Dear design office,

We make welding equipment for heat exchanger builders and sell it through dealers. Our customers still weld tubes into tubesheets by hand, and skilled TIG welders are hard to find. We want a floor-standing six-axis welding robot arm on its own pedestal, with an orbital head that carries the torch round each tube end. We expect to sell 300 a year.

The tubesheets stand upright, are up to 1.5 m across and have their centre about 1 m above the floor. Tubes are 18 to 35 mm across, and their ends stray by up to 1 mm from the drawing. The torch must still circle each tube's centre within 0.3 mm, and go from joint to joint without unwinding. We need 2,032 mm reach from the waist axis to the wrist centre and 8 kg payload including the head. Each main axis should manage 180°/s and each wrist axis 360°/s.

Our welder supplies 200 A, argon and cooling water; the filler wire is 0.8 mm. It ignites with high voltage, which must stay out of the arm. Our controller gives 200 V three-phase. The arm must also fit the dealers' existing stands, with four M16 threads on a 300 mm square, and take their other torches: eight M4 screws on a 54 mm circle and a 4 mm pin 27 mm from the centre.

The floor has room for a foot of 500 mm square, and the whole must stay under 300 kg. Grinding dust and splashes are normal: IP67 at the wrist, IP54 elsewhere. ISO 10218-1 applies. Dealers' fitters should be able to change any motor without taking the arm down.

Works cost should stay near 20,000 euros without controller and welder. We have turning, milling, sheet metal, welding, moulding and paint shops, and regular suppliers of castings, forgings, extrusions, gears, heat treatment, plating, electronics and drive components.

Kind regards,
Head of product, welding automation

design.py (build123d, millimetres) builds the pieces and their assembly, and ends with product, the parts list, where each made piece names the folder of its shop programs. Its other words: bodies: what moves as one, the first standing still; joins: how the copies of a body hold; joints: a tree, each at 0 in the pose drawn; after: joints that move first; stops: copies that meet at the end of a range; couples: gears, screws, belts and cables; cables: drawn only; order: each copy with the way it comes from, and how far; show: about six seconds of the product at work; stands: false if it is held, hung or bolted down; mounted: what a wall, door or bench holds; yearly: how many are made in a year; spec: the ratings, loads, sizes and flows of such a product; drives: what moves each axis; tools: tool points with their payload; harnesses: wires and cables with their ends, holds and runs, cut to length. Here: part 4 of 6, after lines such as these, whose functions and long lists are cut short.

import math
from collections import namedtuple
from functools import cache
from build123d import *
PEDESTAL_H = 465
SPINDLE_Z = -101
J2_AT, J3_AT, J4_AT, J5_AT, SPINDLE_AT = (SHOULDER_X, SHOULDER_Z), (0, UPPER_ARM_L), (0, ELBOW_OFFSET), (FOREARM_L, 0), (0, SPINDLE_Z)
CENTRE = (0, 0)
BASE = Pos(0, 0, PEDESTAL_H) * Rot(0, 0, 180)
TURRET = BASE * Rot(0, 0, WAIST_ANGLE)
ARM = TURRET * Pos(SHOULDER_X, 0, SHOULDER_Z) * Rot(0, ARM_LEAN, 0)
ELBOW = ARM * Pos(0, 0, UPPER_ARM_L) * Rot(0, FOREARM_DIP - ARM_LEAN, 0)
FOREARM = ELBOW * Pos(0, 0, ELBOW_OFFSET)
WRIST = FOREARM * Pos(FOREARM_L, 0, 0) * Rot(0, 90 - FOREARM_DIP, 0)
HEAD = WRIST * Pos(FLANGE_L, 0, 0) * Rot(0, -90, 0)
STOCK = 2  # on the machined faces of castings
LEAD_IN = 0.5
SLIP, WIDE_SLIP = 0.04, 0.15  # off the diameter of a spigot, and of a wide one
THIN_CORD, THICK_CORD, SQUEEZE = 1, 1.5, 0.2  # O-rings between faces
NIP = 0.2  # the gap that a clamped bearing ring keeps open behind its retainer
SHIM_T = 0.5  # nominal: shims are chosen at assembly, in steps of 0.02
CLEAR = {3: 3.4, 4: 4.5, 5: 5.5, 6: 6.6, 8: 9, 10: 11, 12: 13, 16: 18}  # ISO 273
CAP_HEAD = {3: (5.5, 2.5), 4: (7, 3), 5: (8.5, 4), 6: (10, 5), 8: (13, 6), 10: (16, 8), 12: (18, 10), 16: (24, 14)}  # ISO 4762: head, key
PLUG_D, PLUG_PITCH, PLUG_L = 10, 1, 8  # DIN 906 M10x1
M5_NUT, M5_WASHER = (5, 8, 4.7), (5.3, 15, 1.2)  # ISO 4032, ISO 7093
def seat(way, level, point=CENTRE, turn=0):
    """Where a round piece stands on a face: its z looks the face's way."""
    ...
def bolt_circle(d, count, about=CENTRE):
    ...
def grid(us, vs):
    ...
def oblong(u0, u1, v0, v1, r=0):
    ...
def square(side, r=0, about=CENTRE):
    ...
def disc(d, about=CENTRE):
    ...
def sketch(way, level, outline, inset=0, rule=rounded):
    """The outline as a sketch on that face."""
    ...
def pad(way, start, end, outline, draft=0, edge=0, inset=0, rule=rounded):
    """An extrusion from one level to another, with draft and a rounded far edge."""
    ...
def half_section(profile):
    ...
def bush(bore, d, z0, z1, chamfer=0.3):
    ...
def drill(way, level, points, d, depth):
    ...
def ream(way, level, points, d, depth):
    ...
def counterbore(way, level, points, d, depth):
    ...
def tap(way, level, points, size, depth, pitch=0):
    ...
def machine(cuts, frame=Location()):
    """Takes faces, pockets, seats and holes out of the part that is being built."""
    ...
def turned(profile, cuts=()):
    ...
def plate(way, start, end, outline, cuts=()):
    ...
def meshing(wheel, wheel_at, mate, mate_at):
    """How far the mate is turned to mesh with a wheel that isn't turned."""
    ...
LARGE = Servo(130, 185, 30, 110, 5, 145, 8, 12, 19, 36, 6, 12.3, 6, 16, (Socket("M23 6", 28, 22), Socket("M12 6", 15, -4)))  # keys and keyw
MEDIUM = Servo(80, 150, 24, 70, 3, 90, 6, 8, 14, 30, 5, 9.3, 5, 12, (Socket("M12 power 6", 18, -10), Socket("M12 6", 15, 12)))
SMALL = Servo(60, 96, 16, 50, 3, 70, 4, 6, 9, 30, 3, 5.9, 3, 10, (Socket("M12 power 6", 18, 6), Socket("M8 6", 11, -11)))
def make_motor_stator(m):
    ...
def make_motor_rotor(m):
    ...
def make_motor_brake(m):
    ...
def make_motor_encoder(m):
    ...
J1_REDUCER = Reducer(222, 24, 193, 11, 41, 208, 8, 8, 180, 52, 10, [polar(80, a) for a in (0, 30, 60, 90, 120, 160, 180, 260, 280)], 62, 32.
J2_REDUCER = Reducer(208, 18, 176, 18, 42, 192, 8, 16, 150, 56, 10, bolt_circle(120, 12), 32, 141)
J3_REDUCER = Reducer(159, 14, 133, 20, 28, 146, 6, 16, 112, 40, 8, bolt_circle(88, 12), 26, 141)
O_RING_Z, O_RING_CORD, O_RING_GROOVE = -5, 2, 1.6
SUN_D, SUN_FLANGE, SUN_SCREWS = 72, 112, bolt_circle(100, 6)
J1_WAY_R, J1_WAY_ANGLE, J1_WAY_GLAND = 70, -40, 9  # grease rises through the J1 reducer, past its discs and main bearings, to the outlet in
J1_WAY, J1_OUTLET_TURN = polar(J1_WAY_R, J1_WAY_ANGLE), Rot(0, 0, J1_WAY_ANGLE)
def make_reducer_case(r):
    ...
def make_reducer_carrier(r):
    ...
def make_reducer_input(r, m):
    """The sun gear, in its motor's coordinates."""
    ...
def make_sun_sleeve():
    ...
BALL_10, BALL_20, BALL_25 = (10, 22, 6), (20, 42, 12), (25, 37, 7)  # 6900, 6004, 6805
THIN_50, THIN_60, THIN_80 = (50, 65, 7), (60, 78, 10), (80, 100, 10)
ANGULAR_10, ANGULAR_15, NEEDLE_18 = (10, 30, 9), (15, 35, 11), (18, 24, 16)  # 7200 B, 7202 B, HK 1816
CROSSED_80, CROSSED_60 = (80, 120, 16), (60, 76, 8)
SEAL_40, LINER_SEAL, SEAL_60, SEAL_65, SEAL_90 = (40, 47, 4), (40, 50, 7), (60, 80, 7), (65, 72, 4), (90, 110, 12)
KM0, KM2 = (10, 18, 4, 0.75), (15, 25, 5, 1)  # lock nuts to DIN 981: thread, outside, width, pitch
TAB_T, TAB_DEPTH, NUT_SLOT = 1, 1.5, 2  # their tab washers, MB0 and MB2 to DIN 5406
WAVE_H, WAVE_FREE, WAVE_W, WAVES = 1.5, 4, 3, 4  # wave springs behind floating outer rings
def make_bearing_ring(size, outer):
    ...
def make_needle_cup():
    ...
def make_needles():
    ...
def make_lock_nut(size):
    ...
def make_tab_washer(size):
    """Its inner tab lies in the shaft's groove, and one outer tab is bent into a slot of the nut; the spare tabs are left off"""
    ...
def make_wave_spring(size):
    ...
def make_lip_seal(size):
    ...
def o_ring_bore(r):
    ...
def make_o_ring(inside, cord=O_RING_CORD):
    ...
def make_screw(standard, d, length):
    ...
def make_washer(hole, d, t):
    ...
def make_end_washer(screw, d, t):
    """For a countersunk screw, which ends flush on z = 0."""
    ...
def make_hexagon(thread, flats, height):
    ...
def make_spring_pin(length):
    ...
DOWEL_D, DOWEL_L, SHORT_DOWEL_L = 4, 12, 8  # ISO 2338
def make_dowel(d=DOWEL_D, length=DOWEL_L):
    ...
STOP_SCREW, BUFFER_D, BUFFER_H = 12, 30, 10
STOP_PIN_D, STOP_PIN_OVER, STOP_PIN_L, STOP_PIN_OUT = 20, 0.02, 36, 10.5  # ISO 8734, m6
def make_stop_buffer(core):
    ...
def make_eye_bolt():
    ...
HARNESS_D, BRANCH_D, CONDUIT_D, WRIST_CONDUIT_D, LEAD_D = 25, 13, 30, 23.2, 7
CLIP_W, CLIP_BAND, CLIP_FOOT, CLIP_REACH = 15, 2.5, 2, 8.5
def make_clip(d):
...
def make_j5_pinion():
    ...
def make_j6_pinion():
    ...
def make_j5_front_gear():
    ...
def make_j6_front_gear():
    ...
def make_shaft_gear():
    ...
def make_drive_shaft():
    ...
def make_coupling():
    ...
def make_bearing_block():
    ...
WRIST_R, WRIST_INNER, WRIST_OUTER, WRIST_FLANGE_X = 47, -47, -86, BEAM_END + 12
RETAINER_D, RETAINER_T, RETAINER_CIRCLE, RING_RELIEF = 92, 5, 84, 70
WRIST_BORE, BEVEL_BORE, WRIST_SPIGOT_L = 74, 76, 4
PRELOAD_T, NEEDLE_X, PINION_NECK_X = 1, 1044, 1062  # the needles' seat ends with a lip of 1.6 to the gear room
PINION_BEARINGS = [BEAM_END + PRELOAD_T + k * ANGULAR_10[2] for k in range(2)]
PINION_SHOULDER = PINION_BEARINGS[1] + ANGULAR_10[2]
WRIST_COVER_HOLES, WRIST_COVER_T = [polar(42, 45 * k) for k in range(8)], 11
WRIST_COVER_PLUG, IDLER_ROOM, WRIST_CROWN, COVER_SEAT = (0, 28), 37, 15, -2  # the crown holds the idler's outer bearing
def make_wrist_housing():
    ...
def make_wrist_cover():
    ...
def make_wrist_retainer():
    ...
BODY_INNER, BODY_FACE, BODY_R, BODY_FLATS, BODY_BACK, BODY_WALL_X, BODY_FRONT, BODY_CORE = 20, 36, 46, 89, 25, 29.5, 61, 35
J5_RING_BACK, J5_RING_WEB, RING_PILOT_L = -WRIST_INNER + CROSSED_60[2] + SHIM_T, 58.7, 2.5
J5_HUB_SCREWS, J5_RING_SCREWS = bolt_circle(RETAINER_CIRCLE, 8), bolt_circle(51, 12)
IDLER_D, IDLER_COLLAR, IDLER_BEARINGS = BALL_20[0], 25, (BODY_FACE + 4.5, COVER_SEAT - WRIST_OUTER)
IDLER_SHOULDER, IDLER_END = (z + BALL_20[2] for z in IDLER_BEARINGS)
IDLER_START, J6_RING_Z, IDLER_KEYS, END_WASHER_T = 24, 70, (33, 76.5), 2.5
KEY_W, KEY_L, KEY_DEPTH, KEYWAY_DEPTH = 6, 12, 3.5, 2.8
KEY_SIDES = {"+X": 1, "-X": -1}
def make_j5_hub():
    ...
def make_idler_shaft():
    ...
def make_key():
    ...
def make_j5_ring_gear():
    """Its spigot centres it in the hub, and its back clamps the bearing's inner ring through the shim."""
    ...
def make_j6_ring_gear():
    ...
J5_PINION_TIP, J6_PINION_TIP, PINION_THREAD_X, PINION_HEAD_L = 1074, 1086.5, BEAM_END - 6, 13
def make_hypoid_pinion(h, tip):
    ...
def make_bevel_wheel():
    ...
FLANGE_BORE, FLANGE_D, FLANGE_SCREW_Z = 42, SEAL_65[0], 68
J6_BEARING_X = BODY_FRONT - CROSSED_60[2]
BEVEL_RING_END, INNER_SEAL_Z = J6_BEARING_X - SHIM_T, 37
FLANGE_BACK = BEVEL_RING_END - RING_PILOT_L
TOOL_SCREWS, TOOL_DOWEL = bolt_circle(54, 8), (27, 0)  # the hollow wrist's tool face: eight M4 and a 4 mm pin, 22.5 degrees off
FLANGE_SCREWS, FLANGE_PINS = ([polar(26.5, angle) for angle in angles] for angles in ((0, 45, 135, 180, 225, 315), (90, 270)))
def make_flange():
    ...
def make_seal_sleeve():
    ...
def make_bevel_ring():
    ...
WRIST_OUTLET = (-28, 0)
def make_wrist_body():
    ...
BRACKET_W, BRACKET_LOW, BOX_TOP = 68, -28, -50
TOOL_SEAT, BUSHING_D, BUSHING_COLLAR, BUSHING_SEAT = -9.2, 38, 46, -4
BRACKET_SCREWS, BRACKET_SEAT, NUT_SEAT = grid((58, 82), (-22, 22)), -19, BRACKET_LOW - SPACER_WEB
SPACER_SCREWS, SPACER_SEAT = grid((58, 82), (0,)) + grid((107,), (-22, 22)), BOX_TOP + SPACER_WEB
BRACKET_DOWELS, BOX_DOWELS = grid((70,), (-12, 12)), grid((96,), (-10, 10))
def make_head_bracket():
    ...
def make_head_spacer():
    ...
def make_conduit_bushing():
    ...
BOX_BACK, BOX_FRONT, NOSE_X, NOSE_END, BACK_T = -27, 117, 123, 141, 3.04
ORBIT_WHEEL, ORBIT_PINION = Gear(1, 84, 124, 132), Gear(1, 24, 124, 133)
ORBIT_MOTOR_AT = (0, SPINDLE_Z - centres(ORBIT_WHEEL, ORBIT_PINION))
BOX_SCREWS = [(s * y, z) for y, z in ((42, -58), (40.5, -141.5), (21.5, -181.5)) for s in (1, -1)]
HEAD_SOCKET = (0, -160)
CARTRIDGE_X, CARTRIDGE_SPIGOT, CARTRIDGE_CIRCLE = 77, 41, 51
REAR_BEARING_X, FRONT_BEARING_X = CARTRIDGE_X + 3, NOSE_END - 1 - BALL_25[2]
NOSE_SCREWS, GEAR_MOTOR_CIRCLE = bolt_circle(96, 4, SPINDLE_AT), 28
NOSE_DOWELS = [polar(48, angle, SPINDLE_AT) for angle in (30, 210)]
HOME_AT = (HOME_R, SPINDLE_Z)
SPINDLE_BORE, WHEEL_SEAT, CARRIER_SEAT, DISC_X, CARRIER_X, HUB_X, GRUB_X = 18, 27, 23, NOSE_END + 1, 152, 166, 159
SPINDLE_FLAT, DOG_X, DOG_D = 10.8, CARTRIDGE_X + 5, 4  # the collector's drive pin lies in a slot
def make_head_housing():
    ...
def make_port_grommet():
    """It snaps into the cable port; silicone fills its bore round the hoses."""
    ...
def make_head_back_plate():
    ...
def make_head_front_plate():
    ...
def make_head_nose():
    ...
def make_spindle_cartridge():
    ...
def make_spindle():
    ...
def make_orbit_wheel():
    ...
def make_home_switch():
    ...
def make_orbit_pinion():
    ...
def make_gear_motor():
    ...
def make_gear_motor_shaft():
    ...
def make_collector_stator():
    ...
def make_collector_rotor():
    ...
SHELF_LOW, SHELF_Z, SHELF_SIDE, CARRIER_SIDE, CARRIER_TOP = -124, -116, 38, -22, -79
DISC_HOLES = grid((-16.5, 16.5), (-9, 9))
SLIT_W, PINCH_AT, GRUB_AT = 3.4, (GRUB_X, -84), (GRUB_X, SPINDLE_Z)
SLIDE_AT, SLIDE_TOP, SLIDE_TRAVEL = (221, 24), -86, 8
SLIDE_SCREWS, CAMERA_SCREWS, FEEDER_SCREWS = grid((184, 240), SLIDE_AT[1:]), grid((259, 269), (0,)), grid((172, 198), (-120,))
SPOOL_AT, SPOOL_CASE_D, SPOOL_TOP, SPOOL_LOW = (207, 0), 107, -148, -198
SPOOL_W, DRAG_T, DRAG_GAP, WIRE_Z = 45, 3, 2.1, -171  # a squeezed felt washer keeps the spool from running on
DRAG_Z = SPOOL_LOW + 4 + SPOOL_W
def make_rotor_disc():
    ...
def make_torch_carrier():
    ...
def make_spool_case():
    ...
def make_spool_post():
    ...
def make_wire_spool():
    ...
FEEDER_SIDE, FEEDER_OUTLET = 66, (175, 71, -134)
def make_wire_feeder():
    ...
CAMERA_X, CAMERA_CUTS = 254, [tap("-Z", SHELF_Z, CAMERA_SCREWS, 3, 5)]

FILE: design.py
def make_camera():
    with BuildPart() as camera:
        add(pad("+X", CAMERA_X, 274, square(2 * (SPINDLE_Z - SHELF_Z), 3, SPINDLE_AT)))
        add(seat("+X", 0, SPINDLE_AT) * turned([(0, 273), (29, 273), (29, 280, 1), (20, 280), (20, 292, 1), (16, 292), (14, 289), (0, 289)]))
        machine(CAMERA_CUTS)
    return camera.part


SLIDE_X, CARRIAGE_L = 176, 34
POST_SCREWS = [(SLIDE_AT[0] + 12 * s, SLIDE_AT[1] + 8.5 * s) for s in (-1, 1)]
SLIDE_CUTS, CARRIAGE_CUTS = [tap("-Z", SHELF_Z, SLIDE_SCREWS, 4, 5)], [tap("+Z", SLIDE_TOP, POST_SCREWS, 4, 8)]
SLIDE_RODS = grid((SLIDE_AT[1] - 8, SLIDE_AT[1] + 8), (SPINDLE_Z,))


def make_gap_slide():
    (x, y), reach = SLIDE_AT, CARRIAGE_L / 2 + SLIDE_TRAVEL
    with BuildPart() as slide:
        add(pad("+Y", y - 14, y + 14, [(SLIDE_X, SHELF_Z, 0), (x + reach + 6, SHELF_Z, 0), (x + reach + 6, -94, 2), (x + reach, -94, 0), (x + reach, -108, 0), (x - reach, -108, 0), (x - reach, -88, 2), (SLIDE_X, -88, 2)]))
        add([pad("+X", x - reach - 1, x + reach + 1, disc(5, p)) for p in SLIDE_RODS])
        machine(SLIDE_CUTS)
    return slide.part


CARRIAGE = oblong(SLIDE_AT[0] - CARRIAGE_L / 2, SLIDE_AT[0] + CARRIAGE_L / 2, SLIDE_AT[1] - 14, SLIDE_AT[1] + 14, 2)


def make_gap_carriage():
    return plate("+Z", -107.5, SLIDE_TOP, CARRIAGE, CARRIAGE_CUTS + [drill("+X", CARRIAGE[1][0], SLIDE_RODS, 5.06, CARRIAGE_L)])


POST_TOP, POST_SEAT, KNOB_Z, STEM_D, ARM_LOW, ARM_TOP, TORCH_ARM_W = -64, -80, -70, 12, -60, -45, 12
# The arm slides on its stem and a guide pin, which keeps it from swinging; the jack screw sets the weld's radius, and the knob locks it
GUIDE_D, GUIDE_L, GUIDE_AT, JACK_AT, STEM_END = 5, 35, (SLIDE_AT[0] + 12, SLIDE_AT[1]), (SLIDE_AT[0] - 13, SLIDE_AT[1]), ARM_LOW - 21.5
POST_CUTS = [counterbore("+Z", POST_TOP, POST_SCREWS, 7.5, POST_TOP - POST_SEAT), drill("+Z", POST_SEAT, POST_SCREWS, CLEAR[4], 6), ream("+Z", POST_TOP, [SLIDE_AT], STEM_D, 23),
             drill("+Z", POST_TOP, [GUIDE_AT], GUIDE_D + 0.1, 22), tap("+Y", SHELF_SIDE, [(SLIDE_AT[0], KNOB_Z)], 5, 11)]
STEM_PROFILE, STEM_CUTS = bush(0, STEM_D - SLIP, STEM_END, ARM_LOW, LEAD_IN), [tap("+Z", ARM_LOW, [CENTRE], 5, 12)]
TORCH_PIVOT, TORCH_ANGLE, TORCH_Z, TORCH_D, TORCH_TIP, NOZZLE_ANGLE, NOZZLE_D = (284, -43), 16, -28, 12, 70, 38, 5.2
TORCH_ARM = [(188, ARM_LOW, 2), (250, ARM_LOW, 10), (298, -48, 3), (294, -33, 3), (246, ARM_TOP, 10), (188, ARM_TOP, 2)]
HOLDER_Y = SLIDE_AT[1] - TORCH_ARM_W / 2
TORCH_ARM_CUTS = [drill("+Y", HOLDER_Y + TORCH_ARM_W, [TORCH_PIVOT], CLEAR[5], TORCH_ARM_W), drill("+Z", ARM_TOP, [SLIDE_AT], CLEAR[5], ARM_TOP - ARM_LOW),
                  ream("+Z", ARM_TOP, [GUIDE_AT], GUIDE_D, ARM_TOP - ARM_LOW + 1), tap("+Z", ARM_TOP, [JACK_AT], 5, ARM_TOP - ARM_LOW + 2)]
HOLDER = Pos(TORCH_PIVOT[0], 0, TORCH_PIVOT[1]) * Rot(0, TORCH_ANGLE, 0)
NOZZLE_AT = (36, 1)
NOZZLE = Pos(NOZZLE_AT[0], 0, NOZZLE_AT[1]) * Rot(0, 90 + NOZZLE_ANGLE, 0)
HOLDER_SIDE, HOLDER_BACK = [(-10, -37, 2), (10, -37, 2), (10, -6, 6), (50, -6, 2), (50, 8, 2), (-10, 8, 4)], -10
HOLDER_CUTS = [tap("+Y", HOLDER_Y, [CENTRE, (0, TORCH_Z)], 5, 15), tap("+Y", HOLDER_Y, [NOZZLE_AT], 5, 17), ream("-X", -10, [(0, TORCH_Z)], TORCH_D, 21)]
NOZZLE_CUTS = [counterbore("-Z", -16, [CENTRE], NOZZLE_D, 32)]
NOZZLE_BACK, NOZZLE_END, NOZZLE_TUBE, TIP_THREAD, TIP_THREAD_L, TIP_BORE = -16, 22, 5.1, 3, 5, 1
NOZZLE_PROFILE = [(2.5, NOZZLE_BACK), (NOZZLE_TUBE, NOZZLE_BACK, 0.3), (NOZZLE_TUBE, NOZZLE_END, 0.3), (2.5, NOZZLE_END)]
NOZZLE_THREAD = [tap("+Z", NOZZLE_END, [CENTRE], TIP_THREAD, TIP_THREAD_L + 1)]


def make_torch_post():
    return plate("+Z", SLIDE_TOP, POST_TOP, CARRIAGE, POST_CUTS)


def make_torch_stem():
    return turned(STEM_PROFILE, STEM_CUTS)


def make_torch_arm():
    return plate("+Y", HOLDER_Y, HOLDER_Y + TORCH_ARM_W, TORCH_ARM, TORCH_ARM_CUTS)


def make_torch_holder():
    with BuildPart() as holder:
        extrude(sketch("+Y", HOLDER_BACK, HOLDER_SIDE), HOLDER_Y - HOLDER_BACK)
        machine(HOLDER_CUTS)
        machine(NOZZLE_CUTS, NOZZLE)
    return holder.part


def make_wire_nozzle():
    return turned(NOZZLE_PROFILE, NOZZLE_THREAD)


def make_wire_tip():
    return turned([(2.2, -TIP_THREAD_L), (TIP_THREAD, -TIP_THREAD_L, 0.2), (TIP_THREAD, 0), (5, 0), (5, 2), (2.5, 12), (TIP_BORE, 12), (TIP_BORE, 2 - TIP_THREAD_L)])


TORCH_BACK = -16


def make_torch():
    return turned([(0, TORCH_BACK), (TORCH_D - SLIP, TORCH_BACK, 1), (TORCH_D - SLIP, 10), (16, 10, 0.5), (16, 30, 0.5), (14, 30), (14, 44), (9, 52), (9, 60), (2.4, 60), (2.4, TORCH_TIP - 4), (0, TORCH_TIP)])


def make_thumb_screw(length, height):
    with BuildPart() as screw:
        revolve(half_section([(0, -length), (5, -length, LEAD_IN), (5, 0), (10, 0), (10, height - 4), (20, height - 4, 0.4), (20, height, 0.4), (0, height)]), Axis.Z)
        with PolarLocations(10.4, 12):
            Hole(1)
    return screw.part


# ---------------------------------------------------------------- where the units sit
FLOOR = Location()
ROLL = FOREARM * seat("+X", 0)  # z along J4
BEND = WRIST * seat("-Y", 0)  # z along J5
TWIST = WRIST * seat("+X", 0)  # z along J6
ORBIT = HEAD * seat("+X", 0, SPINDLE_AT)  # z along the spindle
J5_SHAFT, J6_SHAFT = SHAFTS = [FOREARM * seat("+X", 0, at) for at in SHAFTS_AT]
SHAFT_GEARS = [FOREARM * seat("+X", J5_FRONT_GEAR.z0, J5_SHAFT_AT), FOREARM * seat("-X", J6_FRONT_GEAR.z1, J6_SHAFT_AT)]

J1_CASE, J2_CASE, J3_CASE = BASE * seat("+Z", J1_SEAT_Z), TURRET * seat("-Y", J2_SEAT_Y, J2_AT), ELBOW * seat("-Y", J3_SEAT_Y)
J1_SUN = BASE * seat("+Z", J1_BEARING_Z)
J1_MOTOR, J2_MOTOR, J3_MOTOR = BASE * seat("+Z", BASE_H, J1_MOTOR_AT, -90), TURRET * seat("-Y", J2_MOTOR_Y, J2_AT, -90), ELBOW * seat("-Y", J3_MOTOR_Y)
J4_MOTOR, J5_MOTOR, J6_MOTOR = ELBOW * seat("-Y", J4_MOTOR_Y, J4_MOTOR_AT, -90), ELBOW * seat("+X", WRIST_MOTOR_X, J5_MOTOR_AT, -90), ELBOW * seat("+X", WRIST_MOTOR_X, J6_MOTOR_AT, -90)
J1_ROTOR = J1_MOTOR * Rot(0, 0, 90 + meshing(CENTRE_GEAR, CENTRE, J1_PINION, J1_MOTOR_AT))
J5_ROTOR = J5_MOTOR * Rot(0, 0, 90 + meshing(J5_WHEEL, J4_AT, J5_PINION, J5_MOTOR_AT))
J6_ROTOR = J6_MOTOR * Rot(0, 0, 90 + meshing(J6_WHEEL, J4_AT, J6_PINION, J6_MOTOR_AT))
MOTORS = [(J1_MOTOR, J1_ROTOR, LARGE), (J2_MOTOR, J2_MOTOR, LARGE), (J3_MOTOR, J3_MOTOR, MEDIUM), (J4_MOTOR, J4_MOTOR, SMALL), (J5_MOTOR, J5_ROTOR, SMALL), (J6_MOTOR, J6_ROTOR, SMALL)]
ORBIT_MOTOR = HEAD * seat("+X", BOX_FRONT, ORBIT_MOTOR_AT)
ORBIT_SHAFT = HEAD * seat("+X", 0, ORBIT_MOTOR_AT, meshing(ORBIT_WHEEL, SPINDLE_AT, ORBIT_PINION, ORBIT_MOTOR_AT))
J5_RETAINER, J6_RETAINER, WRIST_LID = FOREARM * seat("+Y", WRIST_INNER, J5_AT), WRIST * seat("+X", BODY_FRONT), FOREARM * seat("-Y", WRIST_OUTER, J5_AT)
BOARD, SOCKET = BASE * seat("+X", PANEL_X + BOARD_LIFT, BOARD_AT), BASE * seat("-X", PANEL_FACE, SOCKET_AT)
UNIONS = [BASE * seat("-X", PANEL_FACE, AIR_INLET), ELBOW * CHIN * seat("-Z", CHIN_FACE, AIR_OUTLET)]
M12_SOCKETS = [ELBOW * CHIN * seat("-Z", CHIN_FACE, TOOL_SOCKET), HEAD * seat("-X", BOX_BACK - BACK_T, HEAD_SOCKET)]
HARNESS_SEATS = [BASE * seat("+Z", BRIDGE_Z, BASE_CLIP, 90), TURRET * seat("+Z", RING_TOP, TURRET_CLIP, 180), *[ARM * seat("-Y", ARM_CLIP_Y, p, turn) for p, turn in zip(HARNESS_CLIPS, (188, 182, 176))], ELBOW * seat("+X", ELBOW_FRONT, FRONT_CLIPS[1], 90)]
CONDUIT_SEATS = [*[ARM * seat("-Y", ARM_CLIP_Y, p, turn) for p, turn in zip(CONDUIT_CLIPS, (0, 0, -2))], ELBOW * seat("+X", ELBOW_FRONT, FRONT_CLIPS[0], 90)]
DOWELS = [ELBOW * seat("-X", GEAR_PLATE_X, p) for p in PLATE_DOWELS] + [FOREARM * seat("+X", BEAM_END, p) for p in WRIST_DOWELS] + [FOREARM * seat("-Y", BLOCK_FLOOR, p) for p in BLOCK_DOWELS]
HOME_SWITCH = HEAD * seat("-X", BOX_FRONT, HOME_AT)
J2_BUFFERS, J3_BUFFER = [TURRET * seat("-Y", J2_SEAT_Y, p) for p in J2_STOPS], ELBOW * seat("-Y", J3_STOP_Y, J3_STOP)
HEAD_DOWELS = [(HEAD * seat(way, level, p), host) for way, level, points, host in (
    ("+Z", 0, [TOOL_DOWEL], "Head bracket"), ("+Z", BRACKET_LOW, BRACKET_DOWELS, "Head bracket"), ("+Z", BOX_TOP, BOX_DOWELS, "Head housing"), ("+X", NOSE_X, NOSE_DOWELS, "Head nose")) for p in points]
LEAD_SEAT, BRANCH_SEAT = FOREARM * seat("+Y", LEAD_CLIP_Y, LEAD_CLIP, -90), TURRET * seat("+Z", RING_TOP, BRANCH_CLIP, -30)


def up(z):
    return Pos(0, 0, z)


# Bearings: place, the copy that carries the inner ring, the copy that carries the outer ring
BEARINGS = {
    "Centre bearing": [(J1_SUN, "Centre gear-1", "J1 housing-1")],
    "J4 bearing": [(ROLL * up(J4_BEARING_X), "J4 hub-1", "Elbow housing-1")],
    "J5 tube bearing": [(ROLL * up(TUBE_BEARING_X), "J5 tube-1", "J4 hub-1")],
    "J6 tube bearing": [(ROLL * up(x), "J6 tube-1", host) for x, host in ((J6_REAR_X, "Gear plate-1"), (NEST_BEARING_X, "J5 front gear-1"), (CHAMBER_X, "Sleeve-1"))],
    "Wrist bearing": [(BEND * up(-WRIST_INNER), "J5 hub-1", "Wrist housing-1"), (TWIST * up(J6_BEARING_X), "Flange-1", "Wrist body-1")],
    "J4 pinion bearing": [(J4_MOTOR * up(z), "J4 hypoid pinion-1", "J4 cartridge-1") for z in J4_PINION_BEARINGS],
    "Shaft bearing": [(shaft * up(x), f"Drive shaft-{k}", f"Bearing block-{n}") for n, x in enumerate((GEARS_X + BLOCK_NEAR, GEARS_X - BLOCK_NEAR - BALL_10[2]), 1) for k, shaft in enumerate(SHAFTS, 1)],
    "Wrist pinion bearing": [(shaft * up(x), f"J{k} hypoid pinion-1", "Wrist housing-1") for k, shaft in enumerate(SHAFTS, 5) for x in PINION_BEARINGS],
    "Idler bearing": [(BEND * up(z), "Idler shaft-1", host) for z, host in zip(IDLER_BEARINGS, ("J5 hub-1", "Wrist cover-1"))],
    "Spindle bearing": [(ORBIT * up(REAR_BEARING_X), "Spindle-1", "Spindle cartridge-1"), (ORBIT * up(FRONT_BEARING_X), "Spindle-1", "Head nose-1")],
}

# Shims that set the meshes and the pinions' preload: bore, outside, thickness, and for each copy its place and the piece that it goes round with
SHIMS = {
    "J4 pinion shim": (ANGULAR_15[0], 21, SHIM_T, [(J4_MOTOR * up(J4_CARTRIDGE_END), "J4 hypoid pinion-1")]),
    "J4 pinion spacer": (ANGULAR_15[0], 21, J4_SPACER_L, [(J4_MOTOR * up(J4_PINION_BEARINGS[1] - J4_SPACER_L), "J4 hypoid pinion-1")]),
    "J4 ring shim": (CROSSED_80[0], J4_RING_RIM, SHIM_T, [(ROLL * up(J4_BEARING_X - SHIM_T), "J4 hub-1")]),
    "Wrist pinion shim": (ANGULAR_10[0], 16, SHIM_T, [(shaft * up(PINION_SHOULDER), f"J{k} hypoid pinion-1") for k, shaft in enumerate(SHAFTS, 5)]),
    "Preload shim": (22, ANGULAR_10[1], PRELOAD_T, [(shaft * up(BEAM_END), "Wrist housing-1") for shaft in SHAFTS]),
    "Wrist ring shim": (CROSSED_60[0], 65, SHIM_T, [(BEND * up(J5_RING_BACK - SHIM_T), "J5 hub-1"), (TWIST * up(BEVEL_RING_END), "Flange-1")]),
    "Idler shim": (IDLER_D, 26, SHIM_T, [(BEND * up(z - SHIM_T), "Idler shaft-1") for z in (J6_RING_Z, *IDLER_BEARINGS)]),
}

# O-rings between faces: the seat's diameter, the cord, and for each copy its face, with z into the gland, and the piece that has the gland
# Gear plate, beam cover, cable tube, bevel ring and the joints of hub, forearm tube, sleeve and wrist housing close on a film of flange sealant,
# and so do the head's plates and nose, and the collector's stub in the spindle
FACE_SEALS = {
    "Large motor O-ring": (LARGE.pilot, THICK_CORD, [(J1_MOTOR, "J1 housing-1"), (J2_MOTOR, "Turret-1")]),
    "Medium motor O-ring": (MEDIUM.pilot, THIN_CORD, [(J3_MOTOR, "Elbow housing-1")]),
    "Small motor O-ring": (SMALL.pilot, THIN_CORD, [(J4_MOTOR, "J4 cartridge-1"), (J5_MOTOR, "Gear plate-1"), (J6_MOTOR, "Gear plate-1"), (J4_MOTOR * up(J4_CARTRIDGE_T), "Elbow housing-1")]),
    "Grease way O-ring": (J1_WAY_GLAND, THICK_CORD, [(TURRET * seat("+Z", J1_FACE_Z, J1_WAY), "Turret-1")]),
    "Arm O-ring": (ARM_GLAND, THICK_CORD, [(ARM * seat("-Y", J2_FACE_Y), "Upper arm-1"), (ARM * seat("-Y", J3_FACE_Y, J3_AT), "Upper arm-1")]),
    "J4 O-ring": (CROSSED_80[1], THICK_CORD, [(ROLL * seat("-Z", ELBOW_FRONT + NIP), "Elbow housing-1")]),
    "Retainer O-ring": (CROSSED_60[1], THIN_CORD, [(J5_RETAINER * seat("-Z", 0), "Wrist housing-1"), (J6_RETAINER * seat("-Z", 0), "Wrist body-1"), (BEND * seat("-Z", BODY_FACE), "Wrist body-1")]),
    "Wrist O-ring": (WRIST_BORE, THIN_CORD, [(WRIST_LID * seat("-Z", 0), "Wrist housing-1")]),
}

# Screws are of class 12.9 (countersunk: 10.9); they, the studs and all nuts go in with a medium thread locker, which also seals those that reach a grease room
Screws = namedtuple("Screws", "host places d length standard")
SUNK, GRUB, PLUG = "ISO10642", "ISO4026", "DIN906"


def screws(host, frame, way, level, points, d, length, standard="ISO4762"):
    return Screws(host, [frame * seat(way, level, p) for p in points], d, length, standard)


def motor_screws(host, frame, m, length):
    return screws(host, frame, "-Z", -m.flange, bolt_circle(m.circle, 4), m.screw, length)


def case_screws(host, frame, r, length):
    return screws(host, frame, "+Z", r.flange, bolt_circle(r.circle, r.count), r.screw, length)


def grease_plug(host, frame, way, level, point):
    return screws(host, frame, way, level, [point], PLUG_D, PLUG_L, PLUG)


SCREWS = {
    "Base bolt": screws("Base-1", BASE, "+Z", FOOT_H - 2, BASE_BOLTS, 16, 40),
    "Panel screw": screws("Base-1", BASE, "-X", PANEL_FACE, PANEL_SCREWS, 5, 12),
    "Socket screw": screws("Base-1", BASE, "-X", PANEL_FACE - 4, SOCKET_SCREWS, 4, 8),
    "Standoff screw": screws("Base-1", BASE, "-X", PANEL_FACE, BOARD_POSTS, 3, 10),
    "Board screw": screws("Base-1", BOARD, "+Z", BOARD_T, BOARD_HOLES, 3, 6),
    "Battery box screw": screws("Base-1", BASE, "+Y", LID_Y, BATTERY_BOX_SCREWS, 3, 8, SUNK),
    "Battery screw": screws("Base-1", BASE, "+Y", LID_Y + LID_T - 2, BATTERY_SCREWS, 4, 16),
    "Earth screw": screws("Base-1", BASE, "+Y", BATTERY_Y, EARTH_SCREWS, 5, 8),
    "Earth stud": screws("Base-1", BASE, "+Z", BRIDGE_Z + LUG_T, [EARTH_STUD], 6, 10),
    "Housing screw": screws("Base-1", BASE, "-Z", BASE_RIM_Z, HOUSING_SCREWS, 8, 25),
    "J1 grease plug": Screws("Base-1", [BASE * turn * seat("+X", J1_PLUG_R, J1_PLUG) for turn in J1_GREASE_BOSSES], PLUG_D, PLUG_L, PLUG),
    "J1 motor screw": motor_screws("Base-1", J1_MOTOR, LARGE, 20),
    "J1 pinion screw": screws("J1 pinion-1", J1_ROTOR, "+Z", J1_PINION.z1 + J1_WASHER_T, [CENTRE], LARGE.end_screw, 20, SUNK),
    "Sun screw": screws("Centre gear-1", J1_SUN, "-Z", CENTRE_GEAR.z0 + 6, SUN_SCREWS, 5, 16),
    "J1 case screw": case_screws("Base-1", J1_CASE, J1_REDUCER, 40),
    "J1 stop screw": screws("Base-1", BASE, "+Y", STOP_POST_T / 2 + STOP_CLAMP_L, [STOP_CLAMP], 10, STOP_CLAMP_L, GRUB),
    "Cable tube screw": screws("Turret-1", TURRET, "+Z", J1_FACE_Z + CABLE_TUBE_RIM, CABLE_TUBE_SCREWS, 4, 12),
    "Turret bolt": screws("Turret-1", TURRET, "+Z", RING_SEAT, J1_REDUCER.out_holes, 10, 30),
    "J2 case screw": case_screws("Turret-1", J2_CASE, J2_REDUCER, 30),
    "J1 outlet plug": grease_plug("Turret-1", TURRET * J1_OUTLET_TURN, "+X", RING_D / 2 - 0.5, J1_OUTLET),
    "J2 outlet plug": grease_plug("Turret-1", TURRET, "+Z", J2_OUTLET_Z, J2_OUTLET),
    "J2 motor screw": motor_screws("Turret-1", J2_MOTOR, LARGE, 20),
    "J2 sun screw": screws("J2 reducer sun-1", J2_MOTOR, "+Z", LARGE.shaft_l + 14, [CENTRE], LARGE.end_screw, 25),
    "Shoulder cover screw": screws("Turret-1", TURRET, "+Y", J2_MOTOR_Y + EAR_T, SHOULDER_COVER_SCREWS, 5, 16),
    "Shoulder bolt": screws("Upper arm-1", ARM, "-Y", J2_BOLT_Y - J2_WASHER[2], J2_REDUCER.out_holes, 10, 35),
    "Arm earth stud": screws("Upper arm-1", ARM, "-Y", ARM_CLIP_Y - LUG_T, [ARM_EARTH], 6, 10),
    "J2 grease plug": grease_plug("Upper arm-1", ARM, "-Y", ARM_OUTER, CENTRE),
    "Elbow bolt": screws("Upper arm-1", ARM, "-Y", J3_BOLT_Y - J3_WASHER[2], J3_BOLTS, 8, 35),
    "J3 grease plug": grease_plug("Upper arm-1", ARM, "-Y", J3_BOLT_Y - STOCK, J3_AT),
    "J3 case screw": case_screws("Elbow housing-1", J3_CASE, J3_REDUCER, 25),
    "J3 stop screw": screws("Elbow housing-1", ELBOW, "-Y", J3_STOP_Y, [J3_STOP], STOP_SCREW, 20),
    "J3 outlet plug": grease_plug("Elbow housing-1", ELBOW, "-X", J3_OUTLET_X, J3_OUTLET),
    "J3 motor screw": motor_screws("Elbow housing-1", J3_MOTOR, MEDIUM, 16),
    "J3 sun screw": screws("J3 reducer sun-1", J3_MOTOR, "+Z", MEDIUM.shaft_l + 14, [CENTRE], MEDIUM.end_screw, 25),
    "J4 motor screw": motor_screws("Elbow housing-1", J4_MOTOR, SMALL, 30),
    "J4 grease plug": grease_plug("Elbow housing-1", ELBOW, "+Z", ELBOW_TOP, ELBOW_PLUG),
    "J4 outlet plug": grease_plug("Elbow housing-1", ELBOW, "-Y", -GEAR_CASE_SIDE, J4_OUTLET),
    "J4 retainer screw": screws("Elbow housing-1", ROLL, "+Z", J4_RETAINER_X - 3, bolt_circle(132, 8), 5, 20),
    "Gear plate screw": screws("Elbow housing-1", ELBOW, "-X", WRIST_MOTOR_X, GEAR_PLATE_SCREWS, 5, 20),
    "Wrist motor screw": screws("Elbow housing-1", ELBOW, "-X", WRIST_MOTOR_X - SMALL.flange, WRIST_MOTOR_SCREWS, 4, 12),
    "J5 pinion screw": screws("J5 pinion-1", J5_ROTOR, "+Z", J5_PINION.z1 + 1, [CENTRE], SMALL.end_screw, 20),
    "J6 pinion screw": screws("J6 pinion-1", J6_ROTOR, "+Z", J6_PINION.z1 + 1, [CENTRE], SMALL.end_screw, 8),
    "Elbow cover screw": screws("Elbow housing-1", ELBOW, "+Y", NECK_LEFT + EAR_T, ELBOW_COVER.screws, 4, 12),
    "Facet cover screw": screws("Elbow housing-1", ELBOW, "+Y", MOTOR_BOX_Y + EAR_T, FACET_COVER.screws, 4, 12),
    "Chin screw": screws("Elbow housing-1", ELBOW * CHIN, "-Z", CHIN_FACE, CHIN_SCREWS, 4, 8),
    "Junction screw": screws("Elbow housing-1", ELBOW, "+Z", NECK_TOP + 5, JUNCTION_SCREWS, 5, 12),
    "J4 ring screw": screws("Sleeve-1", ROLL, "-Z", J4_RING_WEB, RING_SCREWS, 4, 16),
    "Block screw": screws("Sleeve-1", FOREARM, "-Y", BLOCK_SEAT, BLOCK_SCREWS, 4, 30),
    "Beam cover screw": screws("Sleeve-1", FOREARM, "-Y", BEAM_COVER_SEAT, BEAM_COVER_SCREWS, 4, 12),
    "Forearm grease plug": grease_plug("Sleeve-1", FOREARM, "-Y", BEAM_COVER_Y, BEAM_PLUG),
    "Forearm outlet plug": grease_plug("Sleeve-1", FOREARM, "-Z", -FOREARM_D / 2, SLEEVE_PLUG),
    "Wrist bolt": screws("Sleeve-1", FOREARM, "+X", WRIST_FLANGE_X, WRIST_SCREWS, 5, 20),
    "Wrist cover screw": screws("Sleeve-1", WRIST_LID, "+Z", WRIST_COVER_T - 4, WRIST_COVER_HOLES, 4, 12),
    "Wrist grease plug": grease_plug("Sleeve-1", WRIST_LID, "+Z", WRIST_CROWN, WRIST_COVER_PLUG),
    "Wrist outlet plug": grease_plug("Wrist body-1", WRIST, "-X", -BODY_R, WRIST_OUTLET),
    "J5 retainer screw": screws("Sleeve-1", J5_RETAINER, "+Z", RETAINER_T, bolt_circle(RETAINER_CIRCLE, 8), 3, 10, SUNK),
    "J5 ring screw": screws("Wrist body-1", BEND, "+Z", J5_RING_WEB, J5_RING_SCREWS, 4, 12, SUNK),
    "Idler screw": screws("Idler shaft-1", BEND, "-Z", IDLER_START, [CENTRE], 4, 10, SUNK),
    "Idler bearing screw": screws("Idler shaft-1", BEND, "+Z", IDLER_END + END_WASHER_T, [CENTRE], 4, 10, SUNK),
    "J5 hub screw": screws("Wrist body-1", BEND, "+Z", BODY_FACE + 5, J5_HUB_SCREWS, 3, 10, SUNK),
    "J6 retainer screw": screws("Wrist body-1", J6_RETAINER, "+Z", RETAINER_T, bolt_circle(RETAINER_CIRCLE, 8), 3, 10, SUNK),
    "Flange screw": screws("Flange-1", TWIST, "+Z", FLANGE_SCREW_Z, FLANGE_SCREWS, 4, 25),
    "Tool screw": screws("Flange-1", HEAD, "-Z", TOOL_SEAT, TOOL_SCREWS, 4, 16),
    "Bracket screw": screws("Flange-1", HEAD, "+Z", BRACKET_SEAT, BRACKET_SCREWS, 5, 25),
    "Spacer screw": screws("Flange-1", HEAD, "+Z", SPACER_SEAT + M5_WASHER[2], SPACER_SCREWS, 5, 16),
    "Front plate screw": screws("Flange-1", HEAD, "+X", NOSE_X, BOX_SCREWS, 4, 16),
    "Back plate screw": screws("Flange-1", HEAD, "-X", BOX_BACK - BACK_T, BOX_SCREWS, 4, 12),
    "Nose screw": screws("Flange-1", HEAD, "-X", BOX_FRONT, NOSE_SCREWS, 3, 12),
    "Cartridge screw": screws("Flange-1", ORBIT, "+Z", NOSE_X, bolt_circle(CARTRIDGE_CIRCLE, 4), 4, 12, SUNK),
    "Collector screw": screws("Flange-1", ORBIT, "-Z", CARTRIDGE_X - 5, bolt_circle(CARTRIDGE_CIRCLE, 4), 4, 12),
    "Orbit pinion screw": screws("Orbit pinion-1", ORBIT_SHAFT, "+Z", ORBIT_PINION.z1 + END_WASHER_T, [CENTRE], 4, 10, SUNK),
    "Orbit motor screw": screws("Flange-1", HEAD, "+X", NOSE_X, bolt_circle(GEAR_MOTOR_CIRCLE, 4, ORBIT_MOTOR_AT), 3, 12, SUNK),
    "Disc screw": screws("Spindle-1", ORBIT, "-Z", DISC_X, DISC_HOLES, 4, 16, SUNK),
    "Carrier grub": screws("Spindle-1", HEAD, "-Y", -SPINDLE_FLAT - 10, [GRUB_AT], 5, 10, GRUB),
    "Pinch screw": screws("Spindle-1", HEAD, "-Y", CARRIER_SIDE, [PINCH_AT], 5, 35),
    "Slide screw": screws("Spindle-1", HEAD, "-Z", SHELF_LOW, SLIDE_SCREWS, 4, 12),
    "Camera screw": screws("Spindle-1", HEAD, "-Z", SHELF_LOW, CAMERA_SCREWS, 3, 12),
    "Feeder screw": screws("Spindle-1", HEAD, "+Y", FEEDER_SIDE, FEEDER_SCREWS, 4, 35),
    "Spool post screw": screws("Spindle-1", HEAD, "+Z", SHELF_Z, [SPOOL_AT], 5, 16, SUNK),
    "Spool case screw": screws("Spindle-1", HEAD, "-Z", SPOOL_LOW, [SPOOL_AT], 5, 16, SUNK),
    "Post screw": screws("Torch-1", HEAD, "+Z", POST_SEAT, POST_SCREWS, 4, 12),
    "Jack screw": screws("Torch-1", HEAD, "+Z", POST_TOP + 25, [JACK_AT], 5, 25, GRUB),
    "Holder screw": screws("Torch-1", HEAD, "+Y", HOLDER_Y + TORCH_ARM_W, [TORCH_PIVOT], 5, 25),
    "Torch grub": screws("Torch-1", HEAD * HOLDER, "+Y", (TORCH_D - SLIP) / 2 + 10, [(0, TORCH_Z)], 5, 10, GRUB),
    "Nozzle grub": screws("Torch-1", HEAD * HOLDER, "+Y", NOZZLE_TUBE / 2 + 12, [NOZZLE_AT], 5, 12, GRUB),
}


def screw_set(name):
    group = SCREWS[name]
    return [place * make_screw(group.standard, group.d, group.length) for place in group.places]


def rings(name, size, outer):
    return [place * make_bearing_ring(size, outer) for place, _, _ in BEARINGS[name]]


def shims(name):
    hole, d, t, seats = SHIMS[name]
    return [place * make_washer(hole + 0.1, d - 0.1, t) for place, _ in seats]


def face_seals(name):
    d, cord, faces = FACE_SEALS[name]
    return [face * up((1 - SQUEEZE) * cord / 2) * make_o_ring(d + 2 * LEAD_IN, cord) for face, _ in faces]


def motor_parts(size, make):
    part = make(size)
    return [(rotor if make is make_motor_rotor else stator) * part for stator, rotor, m in MOTORS if m is size]


def copies_at(places, part):
    return [place * part for place in places]


if __name__ == "__main__":
    assembly = Compound(children=[
        FLOOR * make_foot_plate(),  # Foot plate-1
        up(PEDESTAL_T) * make_column(),  # Column-1
        up(PEDESTAL_H - PEDESTAL_T) * make_top_plate(),  # Top plate-1
        *copies_at([seat("+Z", ANCHOR_L, p) for p in ANCHORS], turned(bush(0, 16, -ANCHOR_L, 0, 1))),  # Anchor
        *copies_at([seat("+Z", PEDESTAL_T, p) for p in ANCHORS], make_washer(17, 30, 3)),  # Anchor washer
        *copies_at([seat("+Z", PEDESTAL_T + 3, p) for p in ANCHORS], make_hexagon(16, 24, 14.8)),  # Anchor nut
        BASE * make_base(),  # Base-1
        BASE * make_connector_panel(),  # Connector panel-1
        SOCKET * make_panel_socket(),  # Panel socket-1
        SOCKET * up(SOCKET_H) * make_hood(),  # Hood-1
        *copies_at(UNIONS, make_bulkhead(14, 22)),  # Air union
        *copies_at(M12_SOCKETS, make_bulkhead(15, 14)),  # Signal socket
        *copies_at([BASE * seat("+X", PANEL_X, p) for p in BOARD_POSTS], make_hexagon(3, 5.5, BOARD_LIFT)),  # Standoff
        BOARD * make_encoder_board(),  # Encoder board-1
        BASE * make_battery_box(),  # Battery box-1
        *copies_at([BASE * Pos(x, CELL_Y, BATTERY_AT[1]) * Rot(180 * k, 0, 0) * up(-CELL_L / 2) for k, x in enumerate(CELL_XS)], make_cell()),  # Cell
        BASE * make_battery_lid(),  # Battery lid-1
        BASE * on_base_side(-62, 52) * make_rating_plate(),  # Rating plate-1
        BASE * on_base_side(-62, 184) * make_serial_plate(),  # Serial plate-1
        BASE * make_j1_housing(),  # J1 housing-1
        BASE * make_stop_post(),  # Stop post-1
        *copies_at([at * up(STOP_PIN_OUT - STOP_PIN_L) for at in J2_BUFFERS], make_dowel(STOP_PIN_D + STOP_PIN_OVER, STOP_PIN_L)),  # J2 stop pin

        *copies_at(J2_BUFFERS, make_stop_buffer(STOP_PIN_D)),  # J2 stop buffer
        J3_BUFFER * make_stop_buffer(CAP_HEAD[STOP_SCREW][0]),  # Stop buffer-1
        BASE * up(J1_SEAL_Z) * make_lip_seal(SEAL_60),  # J1 seal-1
        J1_SUN * make_centre_gear(),  # Centre gear-1
        J1_ROTOR * make_j1_pinion(),  # J1 pinion-1
        J1_ROTOR * up(J1_PINION.z1 + J1_WASHER_T) * make_end_washer(LARGE.end_screw, 25, J1_WASHER_T),  # J1 pinion washer-1
        *motor_parts(LARGE, make_motor_stator),  # Large stator
        *motor_parts(LARGE, make_motor_rotor),  # Large rotor
        *motor_parts(LARGE, make_motor_brake),  # Large brake
        *motor_parts(LARGE, make_motor_encoder),  # Large encoder
        *motor_parts(MEDIUM, make_motor_stator),  # Medium stator
        *motor_parts(MEDIUM, make_motor_rotor),  # Medium rotor
        *motor_parts(MEDIUM, make_motor_brake),  # Medium brake
        *motor_parts(MEDIUM, make_motor_encoder),  # Medium encoder
        *motor_parts(SMALL, make_motor_stator),  # Small stator
        *motor_parts(SMALL, make_motor_rotor),  # Small rotor
        *motor_parts(SMALL, make_motor_brake),  # Small brake
        *motor_parts(SMALL, make_motor_encoder),  # Small encoder
        J1_CASE * make_reducer_case(J1_REDUCER),  # J1 reducer case-1
        TURRET * up(J1_SEAT_Z) * make_reducer_carrier(J1_REDUCER),  # J1 reducer carrier-1
        J1_SUN * up(CENTRE_GEAR.z1) * make_sun_sleeve(),  # J1 reducer sun-1
        J1_CASE * up(O_RING_Z) * make_o_ring(o_ring_bore(J1_REDUCER)),  # J1 O-ring-1
        TURRET * up(J1_FACE_Z) * make_cable_tube(),  # Cable tube-1
        TURRET * make_turret(),  # Turret-1
        *copies_at([TURRET * seat("+Z", TOP_EYE_Z, TOP_EYE, 60), TURRET * seat("+Z", LUG_Z, LUG_EYE, 60)], make_eye_bolt()),  # Eye bolt
        TURRET * make_shoulder_cover(),  # Shoulder cover-1
        J2_CASE * make_reducer_case(J2_REDUCER),  # J2 reducer case-1
        ARM * seat("-Y", J2_SEAT_Y) * make_reducer_carrier(J2_REDUCER),  # J2 reducer carrier-1
        J2_MOTOR * make_reducer_input(J2_REDUCER, LARGE),  # J2 reducer sun-1
        J2_CASE * up(O_RING_Z) * make_o_ring(o_ring_bore(J2_REDUCER)),  # J2 O-ring-1
        ARM * make_upper_arm(),  # Upper arm-1
        *copies_at([ARM * seat("-Y", J2_BOLT_Y, p) for p in J2_REDUCER.out_holes], make_washer(*J2_WASHER)),  # Shoulder washer
        *copies_at([ARM * seat("-Y", J3_BOLT_Y, p) for p in J3_BOLTS], make_washer(*J3_WASHER)),  # Elbow washer
        ARM * seat("+Y", ARM_INNER, ARM_HOLE) * make_core_plug(),  # Core plug-1
        *copies_at(HARNESS_SEATS, make_clip(HARNESS_D)),  # Harness clip
        *copies_at(CONDUIT_SEATS, make_clip(CONDUIT_D)),  # Conduit clip
        LEAD_SEAT * make_clip(LEAD_D),  # Lead clip-1
        BRANCH_SEAT * make_clip(BRANCH_D),  # Branch clip-1
        *copies_at([at * up(CLIP_FOOT) for at in HARNESS_SEATS + CONDUIT_SEATS + [LEAD_SEAT, BRANCH_SEAT]], make_screw("ISO4762", 6, 10)),  # Clip screw
        J3_CASE * make_reducer_case(J3_REDUCER),  # J3 reducer case-1
        ARM * seat("-Y", J3_SEAT_Y, J3_AT) * make_reducer_carrier(J3_REDUCER),  # J3 reducer carrier-1
        J3_MOTOR * make_reducer_input(J3_REDUCER, MEDIUM),  # J3 reducer sun-1
        J3_CASE * up(O_RING_Z) * make_o_ring(o_ring_bore(J3_REDUCER)),  # J3 O-ring-1
        ELBOW * make_elbow_housing(),  # Elbow housing-1
        ELBOW * make_elbow_cover(),  # Elbow cover-1
        ELBOW * make_facet_cover(),  # Facet cover-1
        ELBOW * CHIN * make_chin_plate(),  # Chin plate-1
        ELBOW * Pos(JUNCTION_X, JUNCTION_Y, NECK_TOP) * make_junction(),  # Junction-1
        ELBOW * make_gear_plate(),  # Gear plate-1
        *copies_at([at * up(-DOWEL_L / 2) for at in DOWELS], make_dowel()),  # Dowel
        J4_MOTOR * make_j4_cartridge(),  # J4 cartridge-1
        J4_MOTOR * make_j4_pinion(),  # J4 hypoid pinion-1
        J4_MOTOR * seat("-Z", J4_PINION_BEARINGS[0]) * make_tab_washer(KM2),  # J4 tab washer-1
        J4_MOTOR * seat("-Z", J4_PINION_BEARINGS[0] - TAB_T) * make_lock_nut(KM2),  # J4 pinion nut-1
        ROLL * make_j4_ring_gear(),  # J4 hypoid ring-1
        ROLL * make_j4_retainer(),  # J4 retainer-1
        ROLL * seat("-Z", J4_RETAINER_X) * make_lip_seal(SEAL_90),  # J4 seal-1
        ROLL * make_j4_hub(),  # J4 hub-1
        ROLL * make_forearm_tube(),  # Forearm tube-1
        *copies_at([ROLL * seat("+Z", SPIGOT_X + STUD_THREAD, p) for p in STUDS], make_stud()),  # Forearm stud
        *copies_at([ROLL * seat("-Z", HUB_FLANGE_X, p) for p in STUDS], make_hexagon(*M5_NUT)),  # Forearm nut
        *copies_at([FOREARM * seat("-Y", TUBE_DOWEL_IN - SPIGOT_D / 2, (x, 0)) for x in TUBE_DOWELS], make_dowel(length=SHORT_DOWEL_L)),  # Tube dowel
        ROLL * up(BAND_X - BAND_W / 2) * make_seam_band(),  # Seam band-1
        FOREARM * make_sleeve(),  # Sleeve-1
        FOREARM * make_beam_cover(),  # Beam cover-1
        J5_ROTOR * make_j5_pinion(),  # J5 pinion-1
        J6_ROTOR * make_j6_pinion(),  # J6 pinion-1
        *copies_at([J5_ROTOR * up(J5_PINION.z1), J6_ROTOR * up(J6_PINION.z1)], make_washer(3.2, 12, 1)),  # Pinion washer
        ROLL * make_j5_wheel(),  # J5 wheel-1
        ROLL * make_j6_wheel(),  # J6 wheel-1
        ROLL * make_j5_tube(),  # J5 tube-1
        ROLL * make_j6_tube(),  # J6 tube-1
        ROLL * up(TUBE_BEARING_X - WAVE_H) * make_wave_spring(THIN_60),  # J5 wave washer-1
        ROLL * up(J6_REAR_X - WAVE_H) * make_wave_spring(THIN_50),  # J6 wave washer-1
        ROLL * make_liner(),  # Liner-1
        ROLL * seat("-Z", LINER_SEAL_X + LINER_SEAL[2]) * make_lip_seal(LINER_SEAL),  # Liner seal-1
        ROLL * up(LINER_SEAL_X + LINER_SEAL[2] + LEAD_IN) * turned(bush(LINER_BUSH[0] + LINER_BUSH_PLAY, LINER_BUSH[1], 0, LINER_BUSH[2])),  # Liner bush-1
        ROLL * Rot(0, 0, meshing(SHAFT_GEAR, J5_SHAFT_AT, J5_FRONT_GEAR, CENTRE)) * make_j5_front_gear(),  # J5 front gear-1
        ROLL * Rot(0, 0, meshing(SHAFT_GEAR, J6_SHAFT_AT, J6_FRONT_GEAR, CENTRE)) * make_j6_front_gear(),  # J6 front gear-1
        *copies_at(SHAFT_GEARS, make_shaft_gear()),  # Shaft gear
        *copies_at([at * up(HUB_END) for at in SHAFT_GEARS], make_washer(SHAFT_D + 0.1, SPACER_D, SPACER_L)),  # Shaft spacer
        *copies_at(SHAFTS, make_drive_shaft()),  # Drive shaft
        *copies_at([shaft * up(SHAFT_END) for shaft in SHAFTS], make_coupling()),  # Coupling
        *copies_at([shaft * seat("-X", 0, (0, x)) for shaft in SHAFTS for x in (GEARS_X, SHAFT_END - COUPLING_PIN, SHAFT_END + COUPLING_PIN)], make_spring_pin(16)),  # Shaft pin
        *copies_at([FOREARM * Pos(GEARS_X, 0, 0) * Rot(0, turn, 0) for turn in (0, 180)], make_bearing_block()),  # Bearing block
        FOREARM * make_wrist_housing(),  # Wrist housing-1
        WRIST_LID * make_wrist_cover(),  # Wrist cover-1
        *copies_at([J5_RETAINER, J6_RETAINER], make_wrist_retainer()),  # Wrist retainer
        *copies_at([at * seat("-Z", RETAINER_T) for at in (J5_RETAINER, J6_RETAINER)], make_lip_seal(SEAL_65)),  # Wrist seal
        J5_SHAFT * make_hypoid_pinion(J5_HYPOID, J5_PINION_TIP),  # J5 hypoid pinion-1
        J6_SHAFT * make_hypoid_pinion(J6_HYPOID, J6_PINION_TIP),  # J6 hypoid pinion-1
        *copies_at([shaft * seat("-Z", PINION_BEARINGS[0]) for shaft in SHAFTS], make_tab_washer(KM0)),  # Wrist tab washer
        *copies_at([shaft * seat("-Z", PINION_BEARINGS[0] - TAB_T) for shaft in SHAFTS], make_lock_nut(KM0)),  # Wrist pinion nut
        *copies_at([shaft * up(NEEDLE_X) for shaft in SHAFTS], make_needle_cup()),  # Needle cup
        *copies_at([shaft * up(NEEDLE_X) for shaft in SHAFTS], make_needles()),  # Needle cage
        BEND * make_j5_ring_gear(),  # J5 hypoid ring-1
        BEND * make_j6_ring_gear(),  # J6 hypoid ring-1
        BEND * make_j5_hub(),  # J5 hub-1
        BEND * make_idler_shaft(),  # Idler shaft-1
        *copies_at([BEND * seat(way, side * (IDLER_D / 2 - KEY_DEPTH), (0, z), 90) for way, side in KEY_SIDES.items() for z in IDLER_KEYS], make_key()),  # Key
        BEND * make_bevel_wheel(),  # Bevel wheel-1
        *copies_at([BEND * seat("-Z", IDLER_START), BEND * seat("+Z", IDLER_END + END_WASHER_T)], make_end_washer(4, 27, END_WASHER_T)),  # End washer
        WRIST * make_wrist_body(),  # Wrist body-1
        TWIST * make_seal_sleeve(),  # Seal sleeve-1
        TWIST * make_bevel_ring(),  # Bevel ring-1
        TWIST * seat("-Z", INNER_SEAL_Z + SEAL_40[2]) * make_lip_seal(SEAL_40),  # J6 inner seal-1
        *copies_at([TWIST * seat("+Z", FLANGE_BACK - DOWEL_L / 2, p) for p in FLANGE_PINS], make_dowel()),  # Flange pin
        TWIST * make_flange(),  # Flange-1
        *copies_at([at * up(-SHORT_DOWEL_L / 2) for at, _ in HEAD_DOWELS], make_dowel(length=SHORT_DOWEL_L)),  # Head dowel
        *copies_at([HEAD * seat("+Z", SPACER_SEAT, p) for p in SPACER_SCREWS] + [HEAD * seat("-Z", NUT_SEAT, p) for p in BRACKET_SCREWS], make_washer(*M5_WASHER)),  # Spacer washer
        *copies_at([HEAD * seat("-Z", NUT_SEAT - M5_WASHER[2], p) for p in BRACKET_SCREWS], make_hexagon(*M5_NUT)),  # Bracket nut
        HEAD * make_head_bracket(),  # Head bracket-1
        HEAD * make_conduit_bushing(),  # Conduit bushing-1
        HEAD * make_head_spacer(),  # Head spacer-1
        HEAD * make_head_housing(),  # Head housing-1
        HEAD * up(BOX_TOP) * make_port_grommet(),  # Port grommet-1
        HEAD * make_head_back_plate(),  # Head back plate-1
        HEAD * make_head_front_plate(),  # Head front plate-1
        HEAD * make_head_nose(),  # Head nose-1
        ORBIT * make_spindle_cartridge(),  # Spindle cartridge-1
        ORBIT * make_collector_stator(),  # Collector stator-1
        ORBIT * make_collector_rotor(),  # Collector rotor-1
        ORBIT_MOTOR * make_gear_motor(),  # Orbit motor-1
        ORBIT_SHAFT * up(BOX_FRONT) * make_gear_motor_shaft(),  # Orbit motor shaft-1
        ORBIT_SHAFT * make_orbit_pinion(),  # Orbit pinion-1
        ORBIT_SHAFT * up(ORBIT_PINION.z1 + END_WASHER_T) * make_end_washer(4, 15, END_WASHER_T),  # Orbit pinion washer-1
        HOME_SWITCH * make_home_switch(),  # Home switch-1
        ORBIT * make_orbit_wheel(),  # Orbit wheel-1
        ORBIT * make_spindle(),  # Spindle-1
        ORBIT * make_rotor_disc(),  # Rotor disc-1
        HEAD * make_torch_carrier(),  # Torch carrier-1
        HEAD * Pos(*SPOOL_AT) * make_spool_post(),  # Spool post-1
        HEAD * Pos(*SPOOL_AT, SPOOL_LOW + 4) * make_wire_spool(),  # Wire spool-1
        HEAD * Pos(*SPOOL_AT, DRAG_Z) * make_washer(16, 24, DRAG_T),  # Drag washer-1
        HEAD * Pos(*SPOOL_AT) * make_spool_case(),  # Spool case-1
        HEAD * make_wire_feeder(),  # Wire feeder-1
        HEAD * make_camera(),  # Camera-1
        HEAD * make_gap_slide(),  # Gap slide-1
        HEAD * make_gap_carriage(),  # Gap carriage-1
        HEAD * make_torch_post(),  # Torch post-1
        HEAD * Pos(*SLIDE_AT) * make_torch_stem(),  # Torch stem-1
        HEAD * Pos(*GUIDE_AT, ARM_TOP - GUIDE_L) * make_dowel(GUIDE_D, GUIDE_L),  # Guide pin-1
        HEAD * seat("+Y", SLIDE_AT[1] + (STEM_D - SLIP) / 2 + 10, (SLIDE_AT[0], KNOB_Z)) * make_thumb_screw(10, 11.5),  # Radius knob-1
        HEAD * seat("+Z", ARM_TOP, SLIDE_AT) * make_thumb_screw(25, 36),  # Swivel knob-1
        HEAD * make_torch_arm(),  # Torch arm-1
        HEAD * HOLDER * make_torch_holder(),  # Torch holder-1
        HEAD * HOLDER * NOZZLE * make_wire_nozzle(),  # Wire nozzle-1
        HEAD * HOLDER * NOZZLE * up(NOZZLE_END) * make_wire_tip(),  # Wire tip-1
        HEAD * HOLDER * seat("+X", 0, (0, TORCH_Z)) * make_torch(),  # Torch-1
        *rings("Centre bearing", THIN_80, False),  # Centre bearing inner
        *rings("Centre bearing", THIN_80, True),  # Centre bearing outer
